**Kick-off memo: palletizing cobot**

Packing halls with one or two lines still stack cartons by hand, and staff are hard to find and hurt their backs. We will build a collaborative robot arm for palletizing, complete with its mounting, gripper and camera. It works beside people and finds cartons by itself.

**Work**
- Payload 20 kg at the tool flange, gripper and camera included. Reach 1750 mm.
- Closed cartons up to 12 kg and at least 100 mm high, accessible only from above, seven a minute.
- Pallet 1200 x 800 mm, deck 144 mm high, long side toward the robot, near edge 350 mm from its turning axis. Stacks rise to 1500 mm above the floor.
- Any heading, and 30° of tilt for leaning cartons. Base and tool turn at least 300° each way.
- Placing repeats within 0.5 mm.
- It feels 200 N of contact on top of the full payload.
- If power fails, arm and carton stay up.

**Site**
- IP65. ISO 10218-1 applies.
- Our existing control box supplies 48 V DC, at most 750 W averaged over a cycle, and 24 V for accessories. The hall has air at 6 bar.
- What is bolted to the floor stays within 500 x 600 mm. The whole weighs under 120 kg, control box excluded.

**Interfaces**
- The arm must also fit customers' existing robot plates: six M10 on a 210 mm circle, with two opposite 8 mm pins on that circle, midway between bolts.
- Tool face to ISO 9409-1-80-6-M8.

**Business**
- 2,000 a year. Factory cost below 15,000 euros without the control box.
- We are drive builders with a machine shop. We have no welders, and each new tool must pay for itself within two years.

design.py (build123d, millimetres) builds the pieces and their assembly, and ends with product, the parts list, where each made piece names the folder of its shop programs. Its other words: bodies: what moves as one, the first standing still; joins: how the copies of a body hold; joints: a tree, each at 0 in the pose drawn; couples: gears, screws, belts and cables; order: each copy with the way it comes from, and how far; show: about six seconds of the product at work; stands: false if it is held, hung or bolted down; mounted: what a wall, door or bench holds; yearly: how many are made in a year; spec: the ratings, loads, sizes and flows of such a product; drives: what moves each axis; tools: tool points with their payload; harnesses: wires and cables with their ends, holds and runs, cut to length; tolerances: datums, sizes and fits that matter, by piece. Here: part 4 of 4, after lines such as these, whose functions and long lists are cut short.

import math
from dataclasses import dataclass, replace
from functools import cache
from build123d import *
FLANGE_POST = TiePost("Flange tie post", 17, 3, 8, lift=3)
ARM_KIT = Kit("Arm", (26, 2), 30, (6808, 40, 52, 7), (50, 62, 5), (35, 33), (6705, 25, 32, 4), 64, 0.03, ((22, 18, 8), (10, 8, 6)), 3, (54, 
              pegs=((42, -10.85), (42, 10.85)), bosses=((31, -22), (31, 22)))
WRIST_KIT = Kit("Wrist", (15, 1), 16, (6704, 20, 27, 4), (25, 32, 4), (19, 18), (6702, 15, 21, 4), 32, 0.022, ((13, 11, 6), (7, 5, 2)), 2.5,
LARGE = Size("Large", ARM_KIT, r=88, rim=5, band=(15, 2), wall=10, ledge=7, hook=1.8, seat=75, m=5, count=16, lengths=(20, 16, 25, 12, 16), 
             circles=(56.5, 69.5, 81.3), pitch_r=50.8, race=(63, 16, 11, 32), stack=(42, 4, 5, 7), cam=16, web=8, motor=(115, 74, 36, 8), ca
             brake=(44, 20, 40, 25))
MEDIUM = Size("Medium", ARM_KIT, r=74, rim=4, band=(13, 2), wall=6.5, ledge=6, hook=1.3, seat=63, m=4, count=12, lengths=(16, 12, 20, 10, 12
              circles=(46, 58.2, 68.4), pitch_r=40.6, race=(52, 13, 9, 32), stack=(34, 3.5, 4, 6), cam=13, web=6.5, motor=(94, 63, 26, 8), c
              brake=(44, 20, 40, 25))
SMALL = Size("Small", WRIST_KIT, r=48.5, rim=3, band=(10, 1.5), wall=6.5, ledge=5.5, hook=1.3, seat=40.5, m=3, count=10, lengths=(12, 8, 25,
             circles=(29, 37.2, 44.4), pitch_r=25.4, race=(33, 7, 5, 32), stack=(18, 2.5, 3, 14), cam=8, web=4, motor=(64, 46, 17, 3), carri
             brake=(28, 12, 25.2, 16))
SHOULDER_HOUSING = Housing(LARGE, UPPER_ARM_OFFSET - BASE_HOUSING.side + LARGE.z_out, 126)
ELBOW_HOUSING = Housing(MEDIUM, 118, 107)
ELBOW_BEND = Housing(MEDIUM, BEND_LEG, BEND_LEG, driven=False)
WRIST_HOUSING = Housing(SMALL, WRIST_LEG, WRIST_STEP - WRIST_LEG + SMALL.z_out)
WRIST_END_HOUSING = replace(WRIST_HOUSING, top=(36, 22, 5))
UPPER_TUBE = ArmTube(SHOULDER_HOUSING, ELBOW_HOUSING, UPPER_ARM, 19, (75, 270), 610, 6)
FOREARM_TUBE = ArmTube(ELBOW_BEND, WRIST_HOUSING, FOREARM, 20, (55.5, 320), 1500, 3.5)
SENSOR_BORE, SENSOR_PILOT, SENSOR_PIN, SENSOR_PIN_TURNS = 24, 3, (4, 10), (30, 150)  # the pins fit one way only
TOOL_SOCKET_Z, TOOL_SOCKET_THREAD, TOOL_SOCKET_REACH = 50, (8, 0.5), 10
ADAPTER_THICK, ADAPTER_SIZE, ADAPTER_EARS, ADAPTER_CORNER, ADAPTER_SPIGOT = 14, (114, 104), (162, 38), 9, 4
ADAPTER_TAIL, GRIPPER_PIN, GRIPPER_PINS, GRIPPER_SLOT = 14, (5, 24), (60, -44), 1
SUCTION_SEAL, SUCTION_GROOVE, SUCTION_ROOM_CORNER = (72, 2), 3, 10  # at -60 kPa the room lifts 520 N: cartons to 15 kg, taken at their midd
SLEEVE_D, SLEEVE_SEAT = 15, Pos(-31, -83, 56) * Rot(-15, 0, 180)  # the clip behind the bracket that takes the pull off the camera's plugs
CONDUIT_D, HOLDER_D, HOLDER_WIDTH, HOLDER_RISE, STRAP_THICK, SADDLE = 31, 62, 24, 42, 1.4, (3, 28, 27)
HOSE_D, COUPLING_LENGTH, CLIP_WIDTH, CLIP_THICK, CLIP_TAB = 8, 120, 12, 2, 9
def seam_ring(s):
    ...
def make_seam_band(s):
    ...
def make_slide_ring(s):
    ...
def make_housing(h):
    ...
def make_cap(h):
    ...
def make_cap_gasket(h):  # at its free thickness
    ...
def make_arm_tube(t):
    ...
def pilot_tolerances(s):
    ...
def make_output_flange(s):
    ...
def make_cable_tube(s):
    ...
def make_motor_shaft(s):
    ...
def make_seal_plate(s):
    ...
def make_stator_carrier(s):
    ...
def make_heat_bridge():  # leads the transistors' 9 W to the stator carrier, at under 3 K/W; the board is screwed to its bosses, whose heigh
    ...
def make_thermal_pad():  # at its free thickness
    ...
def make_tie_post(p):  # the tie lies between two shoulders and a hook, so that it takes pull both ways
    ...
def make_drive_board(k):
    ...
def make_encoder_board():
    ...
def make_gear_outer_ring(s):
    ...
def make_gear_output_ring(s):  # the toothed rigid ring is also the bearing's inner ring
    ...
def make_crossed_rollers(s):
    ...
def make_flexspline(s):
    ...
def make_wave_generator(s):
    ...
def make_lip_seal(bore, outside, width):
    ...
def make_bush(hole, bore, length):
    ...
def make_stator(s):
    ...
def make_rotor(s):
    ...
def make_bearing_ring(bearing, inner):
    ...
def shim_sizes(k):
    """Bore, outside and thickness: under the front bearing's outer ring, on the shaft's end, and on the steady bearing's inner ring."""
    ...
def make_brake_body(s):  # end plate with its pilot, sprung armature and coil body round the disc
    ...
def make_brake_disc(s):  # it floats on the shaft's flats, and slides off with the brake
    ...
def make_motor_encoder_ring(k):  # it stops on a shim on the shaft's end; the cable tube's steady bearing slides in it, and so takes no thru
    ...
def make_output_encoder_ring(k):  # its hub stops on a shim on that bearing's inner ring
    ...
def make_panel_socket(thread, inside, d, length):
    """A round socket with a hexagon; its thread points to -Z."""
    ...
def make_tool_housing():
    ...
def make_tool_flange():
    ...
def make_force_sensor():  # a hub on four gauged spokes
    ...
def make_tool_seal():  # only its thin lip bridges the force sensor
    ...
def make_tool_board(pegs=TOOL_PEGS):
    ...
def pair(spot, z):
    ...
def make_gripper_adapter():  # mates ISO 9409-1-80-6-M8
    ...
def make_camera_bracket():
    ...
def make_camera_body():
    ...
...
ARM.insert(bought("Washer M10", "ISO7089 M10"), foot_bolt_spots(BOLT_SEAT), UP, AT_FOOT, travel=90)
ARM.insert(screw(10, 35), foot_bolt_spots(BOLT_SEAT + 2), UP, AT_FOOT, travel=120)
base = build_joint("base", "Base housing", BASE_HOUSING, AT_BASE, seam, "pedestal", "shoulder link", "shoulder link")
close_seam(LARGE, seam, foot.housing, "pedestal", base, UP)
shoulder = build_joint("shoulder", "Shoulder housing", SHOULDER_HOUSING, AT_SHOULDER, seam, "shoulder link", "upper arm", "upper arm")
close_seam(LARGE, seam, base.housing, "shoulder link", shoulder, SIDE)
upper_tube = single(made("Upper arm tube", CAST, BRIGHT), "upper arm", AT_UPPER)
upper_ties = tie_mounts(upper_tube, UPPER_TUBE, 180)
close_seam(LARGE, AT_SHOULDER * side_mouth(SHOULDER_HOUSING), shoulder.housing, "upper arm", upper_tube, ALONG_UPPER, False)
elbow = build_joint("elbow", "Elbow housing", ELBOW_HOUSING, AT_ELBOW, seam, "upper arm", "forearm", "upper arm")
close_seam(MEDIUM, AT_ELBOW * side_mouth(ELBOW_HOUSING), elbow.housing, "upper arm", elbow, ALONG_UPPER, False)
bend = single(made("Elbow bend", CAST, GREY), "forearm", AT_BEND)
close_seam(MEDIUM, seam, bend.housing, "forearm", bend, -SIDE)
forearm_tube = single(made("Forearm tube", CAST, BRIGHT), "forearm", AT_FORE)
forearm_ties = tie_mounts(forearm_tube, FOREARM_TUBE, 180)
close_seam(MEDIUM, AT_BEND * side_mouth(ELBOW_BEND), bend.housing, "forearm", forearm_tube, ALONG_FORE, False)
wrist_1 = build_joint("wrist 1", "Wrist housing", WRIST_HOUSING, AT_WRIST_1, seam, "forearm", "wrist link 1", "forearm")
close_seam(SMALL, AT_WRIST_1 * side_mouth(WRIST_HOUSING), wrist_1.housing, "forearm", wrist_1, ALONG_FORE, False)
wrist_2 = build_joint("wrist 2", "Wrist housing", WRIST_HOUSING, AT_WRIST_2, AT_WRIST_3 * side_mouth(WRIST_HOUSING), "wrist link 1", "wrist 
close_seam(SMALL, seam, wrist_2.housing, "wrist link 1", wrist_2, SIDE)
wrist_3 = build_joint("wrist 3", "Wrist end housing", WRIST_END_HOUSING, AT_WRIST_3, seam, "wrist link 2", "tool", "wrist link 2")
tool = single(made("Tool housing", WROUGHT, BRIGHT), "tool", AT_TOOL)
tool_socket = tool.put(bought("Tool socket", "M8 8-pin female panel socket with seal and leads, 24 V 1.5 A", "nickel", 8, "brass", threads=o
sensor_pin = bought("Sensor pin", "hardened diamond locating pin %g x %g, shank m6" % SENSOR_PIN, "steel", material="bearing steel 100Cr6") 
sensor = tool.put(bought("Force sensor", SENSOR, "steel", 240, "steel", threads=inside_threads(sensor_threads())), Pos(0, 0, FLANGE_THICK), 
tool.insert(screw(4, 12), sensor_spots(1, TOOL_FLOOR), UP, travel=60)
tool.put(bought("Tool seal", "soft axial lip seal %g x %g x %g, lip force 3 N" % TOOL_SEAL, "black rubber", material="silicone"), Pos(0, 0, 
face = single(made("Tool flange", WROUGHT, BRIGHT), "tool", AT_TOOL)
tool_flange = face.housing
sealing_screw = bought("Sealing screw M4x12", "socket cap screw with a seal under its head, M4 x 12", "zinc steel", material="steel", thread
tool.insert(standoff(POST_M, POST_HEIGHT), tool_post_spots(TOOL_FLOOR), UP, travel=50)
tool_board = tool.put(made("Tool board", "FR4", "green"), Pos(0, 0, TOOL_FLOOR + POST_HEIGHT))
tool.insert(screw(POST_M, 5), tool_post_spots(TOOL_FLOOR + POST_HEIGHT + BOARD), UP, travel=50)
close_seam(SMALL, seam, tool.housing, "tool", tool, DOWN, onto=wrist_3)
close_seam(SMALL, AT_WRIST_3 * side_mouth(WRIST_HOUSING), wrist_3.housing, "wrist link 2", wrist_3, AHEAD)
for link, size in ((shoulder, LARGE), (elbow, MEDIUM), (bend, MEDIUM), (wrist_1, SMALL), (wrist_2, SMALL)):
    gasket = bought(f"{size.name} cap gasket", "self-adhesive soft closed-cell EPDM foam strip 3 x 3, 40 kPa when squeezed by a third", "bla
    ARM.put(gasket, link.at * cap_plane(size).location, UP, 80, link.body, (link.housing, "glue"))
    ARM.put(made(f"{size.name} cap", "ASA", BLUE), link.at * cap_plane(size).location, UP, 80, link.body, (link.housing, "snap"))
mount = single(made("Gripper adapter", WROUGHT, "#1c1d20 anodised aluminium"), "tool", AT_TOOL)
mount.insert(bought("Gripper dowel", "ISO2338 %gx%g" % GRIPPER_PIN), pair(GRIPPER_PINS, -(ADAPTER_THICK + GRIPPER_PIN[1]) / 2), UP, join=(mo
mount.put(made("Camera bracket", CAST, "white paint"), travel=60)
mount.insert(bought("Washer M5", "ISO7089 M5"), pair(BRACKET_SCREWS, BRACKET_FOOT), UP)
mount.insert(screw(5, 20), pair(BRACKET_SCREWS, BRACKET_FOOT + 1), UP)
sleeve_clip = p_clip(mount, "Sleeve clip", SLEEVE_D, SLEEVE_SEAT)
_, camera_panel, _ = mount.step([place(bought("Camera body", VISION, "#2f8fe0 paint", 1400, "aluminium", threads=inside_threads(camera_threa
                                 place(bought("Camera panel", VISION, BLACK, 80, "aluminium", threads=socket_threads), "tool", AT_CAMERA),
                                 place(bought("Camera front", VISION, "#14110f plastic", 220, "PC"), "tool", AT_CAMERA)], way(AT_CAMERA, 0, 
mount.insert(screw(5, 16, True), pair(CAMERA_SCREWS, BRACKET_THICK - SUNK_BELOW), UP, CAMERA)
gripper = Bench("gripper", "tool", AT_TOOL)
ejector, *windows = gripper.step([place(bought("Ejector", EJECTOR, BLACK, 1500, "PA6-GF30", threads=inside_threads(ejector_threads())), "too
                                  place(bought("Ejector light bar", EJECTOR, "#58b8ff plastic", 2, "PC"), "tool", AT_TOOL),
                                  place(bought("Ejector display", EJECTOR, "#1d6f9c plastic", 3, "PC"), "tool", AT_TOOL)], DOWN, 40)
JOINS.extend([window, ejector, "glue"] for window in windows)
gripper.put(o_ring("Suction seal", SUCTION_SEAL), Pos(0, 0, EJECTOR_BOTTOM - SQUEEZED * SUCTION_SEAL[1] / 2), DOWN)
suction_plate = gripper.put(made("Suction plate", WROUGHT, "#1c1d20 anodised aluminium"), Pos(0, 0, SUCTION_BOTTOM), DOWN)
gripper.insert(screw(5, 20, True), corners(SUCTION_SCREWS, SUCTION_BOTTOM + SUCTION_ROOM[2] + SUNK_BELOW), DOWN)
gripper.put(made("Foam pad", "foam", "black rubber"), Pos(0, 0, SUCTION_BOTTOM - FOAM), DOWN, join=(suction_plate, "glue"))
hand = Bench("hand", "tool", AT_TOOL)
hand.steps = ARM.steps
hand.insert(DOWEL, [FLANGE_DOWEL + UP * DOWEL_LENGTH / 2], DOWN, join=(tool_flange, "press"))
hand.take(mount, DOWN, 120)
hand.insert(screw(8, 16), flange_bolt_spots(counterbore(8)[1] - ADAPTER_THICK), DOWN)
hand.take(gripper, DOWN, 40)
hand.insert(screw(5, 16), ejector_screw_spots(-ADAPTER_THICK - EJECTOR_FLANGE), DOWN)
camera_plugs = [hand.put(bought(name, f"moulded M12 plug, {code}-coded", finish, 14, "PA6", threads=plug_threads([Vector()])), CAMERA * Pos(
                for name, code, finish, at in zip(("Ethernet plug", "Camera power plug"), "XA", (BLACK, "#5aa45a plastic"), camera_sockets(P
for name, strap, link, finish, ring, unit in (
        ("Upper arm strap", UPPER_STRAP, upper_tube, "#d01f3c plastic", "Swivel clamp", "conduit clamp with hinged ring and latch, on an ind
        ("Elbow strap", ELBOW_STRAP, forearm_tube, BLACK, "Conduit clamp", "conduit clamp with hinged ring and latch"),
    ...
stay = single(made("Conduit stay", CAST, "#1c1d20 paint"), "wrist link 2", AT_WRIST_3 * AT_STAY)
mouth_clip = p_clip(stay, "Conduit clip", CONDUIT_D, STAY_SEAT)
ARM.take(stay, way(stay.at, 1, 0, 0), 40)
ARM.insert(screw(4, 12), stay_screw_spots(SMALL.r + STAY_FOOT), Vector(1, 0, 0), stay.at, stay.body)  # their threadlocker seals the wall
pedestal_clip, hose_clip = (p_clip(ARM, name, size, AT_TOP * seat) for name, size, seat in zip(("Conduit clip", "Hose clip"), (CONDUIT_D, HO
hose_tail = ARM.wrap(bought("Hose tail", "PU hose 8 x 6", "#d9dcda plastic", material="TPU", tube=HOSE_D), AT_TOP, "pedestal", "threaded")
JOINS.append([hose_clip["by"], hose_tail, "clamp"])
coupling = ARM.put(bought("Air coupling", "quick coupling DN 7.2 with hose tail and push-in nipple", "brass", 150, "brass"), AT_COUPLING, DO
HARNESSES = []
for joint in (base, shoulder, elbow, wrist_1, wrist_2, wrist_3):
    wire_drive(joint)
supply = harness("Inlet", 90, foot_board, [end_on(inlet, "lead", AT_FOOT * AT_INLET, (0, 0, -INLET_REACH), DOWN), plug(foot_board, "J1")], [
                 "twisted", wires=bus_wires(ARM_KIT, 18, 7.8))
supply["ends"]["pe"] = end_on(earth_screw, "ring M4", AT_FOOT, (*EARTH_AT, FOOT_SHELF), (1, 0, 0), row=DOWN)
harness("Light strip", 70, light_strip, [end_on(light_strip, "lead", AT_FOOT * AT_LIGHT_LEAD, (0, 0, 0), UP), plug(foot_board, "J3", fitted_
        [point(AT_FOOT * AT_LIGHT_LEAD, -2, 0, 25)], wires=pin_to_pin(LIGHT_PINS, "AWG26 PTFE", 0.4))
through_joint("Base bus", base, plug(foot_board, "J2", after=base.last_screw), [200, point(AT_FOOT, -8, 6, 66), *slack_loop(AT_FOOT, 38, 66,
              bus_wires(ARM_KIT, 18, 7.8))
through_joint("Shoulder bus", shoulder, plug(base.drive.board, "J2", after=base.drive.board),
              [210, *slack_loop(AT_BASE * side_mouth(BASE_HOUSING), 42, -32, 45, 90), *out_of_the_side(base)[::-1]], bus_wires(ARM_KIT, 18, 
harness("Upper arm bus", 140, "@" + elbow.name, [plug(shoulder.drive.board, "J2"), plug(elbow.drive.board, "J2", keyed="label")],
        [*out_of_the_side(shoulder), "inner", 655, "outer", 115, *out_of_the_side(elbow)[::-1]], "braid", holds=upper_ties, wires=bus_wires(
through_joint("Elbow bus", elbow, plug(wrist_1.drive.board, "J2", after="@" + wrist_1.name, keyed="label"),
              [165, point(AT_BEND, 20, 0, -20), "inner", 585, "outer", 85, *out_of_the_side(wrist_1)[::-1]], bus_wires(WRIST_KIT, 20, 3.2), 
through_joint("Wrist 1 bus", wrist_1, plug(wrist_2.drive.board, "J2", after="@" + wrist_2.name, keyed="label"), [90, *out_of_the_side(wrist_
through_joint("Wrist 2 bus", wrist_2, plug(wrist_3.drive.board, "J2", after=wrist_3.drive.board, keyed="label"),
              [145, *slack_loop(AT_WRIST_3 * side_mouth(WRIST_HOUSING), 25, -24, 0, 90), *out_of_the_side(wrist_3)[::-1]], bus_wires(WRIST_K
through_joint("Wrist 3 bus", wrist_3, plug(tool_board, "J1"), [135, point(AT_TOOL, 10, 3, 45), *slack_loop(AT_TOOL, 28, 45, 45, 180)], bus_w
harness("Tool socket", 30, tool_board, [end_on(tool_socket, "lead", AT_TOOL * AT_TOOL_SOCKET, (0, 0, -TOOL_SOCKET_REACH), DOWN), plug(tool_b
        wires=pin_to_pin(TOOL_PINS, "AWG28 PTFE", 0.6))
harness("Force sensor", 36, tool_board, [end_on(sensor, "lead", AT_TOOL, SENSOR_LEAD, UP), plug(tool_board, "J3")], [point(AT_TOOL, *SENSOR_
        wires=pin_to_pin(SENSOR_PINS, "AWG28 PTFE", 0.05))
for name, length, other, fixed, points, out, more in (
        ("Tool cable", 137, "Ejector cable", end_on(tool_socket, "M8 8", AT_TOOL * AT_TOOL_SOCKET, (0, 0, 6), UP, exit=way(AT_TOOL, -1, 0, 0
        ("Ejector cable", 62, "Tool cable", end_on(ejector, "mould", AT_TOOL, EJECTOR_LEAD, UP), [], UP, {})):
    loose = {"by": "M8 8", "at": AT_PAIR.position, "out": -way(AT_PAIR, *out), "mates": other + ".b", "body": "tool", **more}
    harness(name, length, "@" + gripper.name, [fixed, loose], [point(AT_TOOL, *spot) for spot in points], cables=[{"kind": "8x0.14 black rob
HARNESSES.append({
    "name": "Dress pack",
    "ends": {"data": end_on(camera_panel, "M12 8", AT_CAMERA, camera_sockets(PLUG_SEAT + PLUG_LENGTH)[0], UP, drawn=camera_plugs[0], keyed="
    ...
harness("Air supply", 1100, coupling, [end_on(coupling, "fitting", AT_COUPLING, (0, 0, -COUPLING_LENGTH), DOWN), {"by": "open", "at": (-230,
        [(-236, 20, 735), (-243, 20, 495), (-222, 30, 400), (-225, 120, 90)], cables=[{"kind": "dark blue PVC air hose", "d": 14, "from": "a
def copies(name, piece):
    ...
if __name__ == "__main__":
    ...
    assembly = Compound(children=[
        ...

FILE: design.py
        *copies("Arm steady bearing inner ring", make_bearing_ring(ARM_KIT.steady, inner=True)),  # Arm steady bearing inner ring
        *copies("Arm steady bearing outer ring", make_bearing_ring(ARM_KIT.steady, inner=False)),  # Arm steady bearing outer ring
        *copies("Arm output encoder ring", make_output_encoder_ring(ARM_KIT)),  # Arm output encoder ring
        *copies("Encoder board", make_encoder_board()),  # Encoder board
        *copies("Heat bridge", make_heat_bridge()),  # Heat bridge
        *copies("Cap screw M3x30", make_screw(3, 30)),  # Cap screw M3x30
        *copies("Thermal pad", make_thermal_pad()),  # Thermal pad
        *copies("Arm drive board", make_drive_board(ARM_KIT)),  # Arm drive board
        *copies("Cap screw M3x6", make_screw(3, 6)),  # Cap screw M3x6
        *copies("Arm cable bush", make_bush(*ARM_KIT.bushes[0])),  # Arm cable bush
        *copies("Arm tie post", make_tie_post(ARM_KIT.post)),  # Arm tie post
        *copies("Cap screw M3x12", make_screw(3, 12)),  # Cap screw M3x12
        *copies("Flange tie post", make_tie_post(FLANGE_POST)),  # Flange tie post
        *copies("Cap screw M3x10", make_screw(3, 10)),  # Cap screw M3x10
        *copies("Sunk screw M5x20", make_screw(5, 20, sunk=True)),  # Sunk screw M5x20
        *copies("Large O-ring", make_o_ring(*seam_ring(LARGE))),  # Large O-ring
        *copies("Sunk screw M5x12", make_screw(5, 12, sunk=True)),  # Sunk screw M5x12
        *copies("Large slide ring", make_slide_ring(LARGE)),  # Large slide ring
        *copies("Large seam band", make_seam_band(LARGE)),  # Large seam band
        *copies("Shoulder housing", make_housing(SHOULDER_HOUSING)),  # Shoulder housing
        *copies("Upper arm tube", make_arm_tube(UPPER_TUBE)),  # Upper arm tube
        *copies("Large tie mount", make_tie_mount(LARGE)),  # Large tie mount
        *copies("Medium tie mount", make_tie_mount(MEDIUM)),  # Medium tie mount
        *copies("Small tie mount", make_tie_mount(SMALL)),  # Small tie mount
        *copies("Elbow housing", make_housing(ELBOW_HOUSING)),  # Elbow housing
        *copies("Medium gear outer ring", make_gear_outer_ring(MEDIUM)),  # Medium gear outer ring
        *copies("Medium gear output ring", make_gear_output_ring(MEDIUM)),  # Medium gear output ring
        *copies("Medium crossed rollers", make_crossed_rollers(MEDIUM)),  # Medium crossed rollers
        *copies("Medium flexspline", make_flexspline(MEDIUM)),  # Medium flexspline
        *copies("Medium wave generator", make_wave_generator(MEDIUM)),  # Medium wave generator
        *copies("Medium output seal", make_lip_seal(2 * MEDIUM.race[0] - 1.2, 2 * MEDIUM.race[0] + 6.8, 4)),  # Medium output seal
        *copies("Medium drive pin", make_diamond_pin(MEDIUM.m, MEDIUM.lengths[4])),  # Medium drive pin
        *copies("Medium output flange", make_output_flange(MEDIUM)),  # Medium output flange
        *copies("Medium cable tube", make_cable_tube(MEDIUM)),  # Medium cable tube
        *copies("Cap screw M4x12", make_screw(4, 12)),  # Cap screw M4x12
        *copies("Medium seal plate", make_seal_plate(MEDIUM)),  # Medium seal plate
        *copies("Medium motor shaft", make_motor_shaft(MEDIUM)),  # Medium motor shaft
        *copies("Medium motor rotor", make_rotor(MEDIUM)),  # Medium motor rotor
        *copies("Medium stator carrier", make_stator_carrier(MEDIUM)),  # Medium stator carrier
        *copies("Medium motor stator", make_stator(MEDIUM)),  # Medium motor stator
        *copies("Cap screw M4x20", make_screw(4, 20)),  # Cap screw M4x20
        *copies("Medium brake body", make_brake_body(MEDIUM)),  # Medium brake body
        *copies("Medium brake disc", make_brake_disc(MEDIUM)),  # Medium brake disc
        *copies("Standoff M3x35", make_standoff(3, 35)),  # Standoff M3x35
        *copies("Sunk screw M4x16", make_screw(4, 16, sunk=True)),  # Sunk screw M4x16
        *copies("Medium O-ring", make_o_ring(*seam_ring(MEDIUM))),  # Medium O-ring
        *copies("Sunk screw M4x10", make_screw(4, 10, sunk=True)),  # Sunk screw M4x10
        *copies("Medium seam band", make_seam_band(MEDIUM)),  # Medium seam band
        *copies("Elbow bend", make_housing(ELBOW_BEND)),  # Elbow bend
        *copies("Medium slide ring", make_slide_ring(MEDIUM)),  # Medium slide ring
        *copies("Forearm tube", make_arm_tube(FOREARM_TUBE)),  # Forearm tube
        *copies("Wrist housing", make_housing(WRIST_HOUSING)),  # Wrist housing
        *copies("Small gear outer ring", make_gear_outer_ring(SMALL)),  # Small gear outer ring
        *copies("Small gear output ring", make_gear_output_ring(SMALL)),  # Small gear output ring
        *copies("Small crossed rollers", make_crossed_rollers(SMALL)),  # Small crossed rollers
        *copies("Small flexspline", make_flexspline(SMALL)),  # Small flexspline
        *copies("Small wave generator", make_wave_generator(SMALL)),  # Small wave generator
        *copies("Small output seal", make_lip_seal(2 * SMALL.race[0] - 1.2, 2 * SMALL.race[0] + 6.8, 4)),  # Small output seal
        *copies("Small drive pin", make_diamond_pin(SMALL.m, SMALL.lengths[4])),  # Small drive pin
        *copies("Small output flange", make_output_flange(SMALL)),  # Small output flange
        *copies("Wrist bearing inner ring", make_bearing_ring(WRIST_KIT.bearing, inner=True)),  # Wrist bearing inner ring
        *copies("Wrist bearing outer ring", make_bearing_ring(WRIST_KIT.bearing, inner=False)),  # Wrist bearing outer ring
        *copies("Small cable tube", make_cable_tube(SMALL)),  # Small cable tube
        *copies("Cap screw M3x8", make_screw(3, 8)),  # Cap screw M3x8
        *copies("Small seal plate", make_seal_plate(SMALL)),  # Small seal plate
        *copies("Wrist shaft seal", make_lip_seal(*WRIST_KIT.seal)),  # Wrist shaft seal
        *copies("Small motor shaft", make_motor_shaft(SMALL)),  # Small motor shaft
        *copies("Small motor rotor", make_rotor(SMALL)),  # Small motor rotor
        *copies("Wrist bearing shim", make_washer(*shim_sizes(WRIST_KIT)["bearing"])),  # Wrist bearing shim
        *copies("Wrist motor ring shim", make_washer(*shim_sizes(WRIST_KIT)["motor ring"])),  # Wrist motor ring shim
        *copies("Wrist output ring shim", make_washer(*shim_sizes(WRIST_KIT)["output ring"])),  # Wrist output ring shim
        *copies("Small stator carrier", make_stator_carrier(SMALL)),  # Small stator carrier
        *copies("Small motor stator", make_stator(SMALL)),  # Small motor stator
        *copies("Set screw M4x8", make_set_screw(4, 8)),  # Set screw M4x8
        *copies("Wrist lead grommet", make_bush(*WRIST_KIT.bushes[1])),  # Wrist lead grommet
        *copies("Small brake body", make_brake_body(SMALL)),  # Small brake body
        *copies("Small brake disc", make_brake_disc(SMALL)),  # Small brake disc
        *copies("Cap screw M2.5x16", make_screw(2.5, 16)),  # Cap screw M2.5x16
        *copies("Wrist motor encoder ring", make_motor_encoder_ring(WRIST_KIT)),  # Wrist motor encoder ring

        *copies("Wrist steady bearing inner ring", make_bearing_ring(WRIST_KIT.steady, inner=True)),  # Wrist steady bearing inner ring
        *copies("Wrist steady bearing outer ring", make_bearing_ring(WRIST_KIT.steady, inner=False)),  # Wrist steady bearing outer ring
        *copies("Wrist output encoder ring", make_output_encoder_ring(WRIST_KIT)),  # Wrist output encoder ring
        *copies("Standoff M2.5x25", make_standoff(2.5, 25)),  # Standoff M2.5x25
        *copies("Wrist drive board", make_drive_board(WRIST_KIT)),  # Wrist drive board
        *copies("Wrist cable bush", make_bush(*WRIST_KIT.bushes[0])),  # Wrist cable bush
        *copies("Wrist tie post", make_tie_post(WRIST_KIT.post)),  # Wrist tie post
        *copies("Cap screw M2.5x12", make_screw(2.5, 12)),  # Cap screw M2.5x12
        *copies("Sunk screw M3x12", make_screw(3, 12, sunk=True)),  # Sunk screw M3x12
        *copies("Small O-ring", make_o_ring(*seam_ring(SMALL))),  # Small O-ring
        *copies("Sunk screw M3x8", make_screw(3, 8, sunk=True)),  # Sunk screw M3x8
        *copies("Small seam band", make_seam_band(SMALL)),  # Small seam band
        *copies("Small slide ring", make_slide_ring(SMALL)),  # Small slide ring
        *copies("Wrist end housing", make_housing(WRIST_END_HOUSING)),  # Wrist end housing
        *copies("Tool housing", make_tool_housing()),  # Tool housing
        *copies("Tool socket", make_panel_socket(TOOL_SOCKET_THREAD[0], TOOL_SOCKET_REACH, 10, 6)),  # Tool socket
        *copies("Force sensor", make_force_sensor()),  # Force sensor
        *copies("Sensor pin", make_diamond_pin(*SENSOR_PIN)),  # Sensor pin
        *copies("Tool seal", make_tool_seal()),  # Tool seal
        *copies("Tool flange", make_tool_flange()),  # Tool flange
        *copies("Sealing screw M4x12", make_screw(4, 12)),  # Sealing screw M4x12
        *copies("Tool board", make_tool_board()),  # Tool board
        *copies("Large cap gasket", make_cap_gasket(SHOULDER_HOUSING)),  # Large cap gasket
        *copies("Large cap", make_cap(SHOULDER_HOUSING)),  # Large cap
        *copies("Medium cap gasket", make_cap_gasket(ELBOW_HOUSING)),  # Medium cap gasket
        *copies("Medium cap", make_cap(ELBOW_HOUSING)),  # Medium cap
        *copies("Small cap gasket", make_cap_gasket(WRIST_HOUSING)),  # Small cap gasket
        *copies("Small cap", make_cap(WRIST_HOUSING)),  # Small cap
        *copies("Gripper adapter", make_gripper_adapter()),  # Gripper adapter
        *copies("Cap screw M8x16", make_screw(8, 16)),  # Cap screw M8x16
        *copies("Ejector", make_ejector()),  # Ejector
        *copies("Ejector light bar", make_ejector_window(0)),  # Ejector light bar
        *copies("Ejector display", make_ejector_window(1)),  # Ejector display
        *copies("Gripper dowel", make_pin(*GRIPPER_PIN)),  # Gripper dowel
        *copies("Suction seal", make_o_ring(*SUCTION_SEAL)),  # Suction seal
        *copies("Suction plate", make_suction_plate()),  # Suction plate
        *copies("Foam pad", make_foam_pad()),  # Foam pad
        *copies("Camera bracket", make_camera_bracket()),  # Camera bracket
        *copies("Camera body", make_camera_body()),  # Camera body
        *copies("Camera panel", make_camera_panel()),  # Camera panel
        *copies("Camera front", make_camera_front()),  # Camera front
        *copies("Sunk screw M5x16", make_screw(5, 16, sunk=True)),  # Sunk screw M5x16
        *copies("Ethernet plug", make_round_plug()),  # Ethernet plug
        *copies("Camera power plug", make_round_plug()),  # Camera power plug
        *copies("Swivel clamp", make_conduit_holder(UPPER_STRAP)),  # Swivel clamp
        *copies("Swivel clamp latch", make_holder_latch()),  # Swivel clamp latch
        *copies("Conduit clamp", make_conduit_holder(ELBOW_STRAP)),  # Conduit clamp
        *copies("Conduit clamp latch", make_holder_latch()),  # Conduit clamp latch
        *copies("Conduit holder", make_conduit_holder(WRIST_STRAP)),  # Conduit holder
        *copies("Conduit holder latch", make_holder_latch()),  # Conduit holder latch
        *copies("Conduit stay", make_conduit_stay()),  # Conduit stay
        *copies("Sleeve clip", make_p_clip(SLEEVE_D)),  # Sleeve clip
        *copies("Washer M5", make_washer(5.3, 10, 1)),  # Washer M5
        *copies("Cap screw M5x20", make_screw(5, 20)),  # Cap screw M5x20
        *copies("Upper arm strap", make_strap(UPPER_STRAP)),  # Upper arm strap
        *copies("Elbow strap", make_strap(ELBOW_STRAP)),  # Elbow strap
        *copies("Wrist strap", make_strap(WRIST_STRAP)),  # Wrist strap
        *copies("Conduit clip", make_p_clip(CONDUIT_D)),  # Conduit clip
        *copies("Cap screw M4x10", make_screw(4, 10)),  # Cap screw M4x10
        *copies("Hose clip", make_p_clip(HOSE_D)),  # Hose clip
        *copies("Hose tail", make_hose_tail()),  # Hose tail
        *copies("Air coupling", make_air_coupling()),  # Air coupling
    ])

product = {
    "name": "Collaborative palletizing robot arm, 20 kg, 1750 mm",
    "yearly": 2000,
    "pieces": PIECES,
    "bodies": BODIES,
    "joins": JOINS,
    "joints": JOINTS,  # no hard stops: the controller keeps the links apart
    "couples": COUPLES,
    "drives": DRIVES,
    "tools": [{"on": tool_flange, "at": AT_TOOL.position, "payload_kg": 20}],
    "harnesses": HARNESSES,
    "tolerances": {"Gripper adapter": {"features": [{"at": at, "size": "H7", "position": 0.05} for at in pair(GRIPPER_PINS, -ADAPTER_THICK / 2)]},
                   **pilot_tolerances(LARGE), **pilot_tolerances(MEDIUM), **pilot_tolerances(SMALL)},
    "order": ARM.steps,
    "show": [{"move": {"base": -35, "shoulder": 15, "elbow": 15}, "seconds": 0.9},
             {"move": {"base": -80, "shoulder": 18, "elbow": 45, "wrist 1": 27, "wrist 3": -60}, "seconds": 1.1},
             {"move": {"base": -35, "shoulder": 25, "elbow": 0, "wrist 1": -25, "wrist 2": 20, "wrist 3": 20}, "seconds": 1.2},
             {"move": {"base": 5, "shoulder": -15, "elbow": -45, "wrist 1": -30, "wrist 2": 0, "wrist 3": 65}, "seconds": 1.4},
             {"move": {"shoulder": -32.4, "elbow": 0.8, "wrist 1": 33.2}, "seconds": 1.3},
             {"move": {"base": 0, "shoulder": 0, "elbow": 0, "wrist 1": 0, "wrist 3": 0}, "seconds": 1.3}],
    "stands": False,
    "mounted": [floor_plate, *anchors],
    # The arm's 64 kg, and as estimates 39 kg of pedestal and 5 kg of gripper, camera and holders.
    "spec": {"grams": 108000, "volts": 48, "watts": 750, "ip": 65, "mates": [[tool_flange, "PCD 80"], [foot.housing, "PCD 210"]]},
}
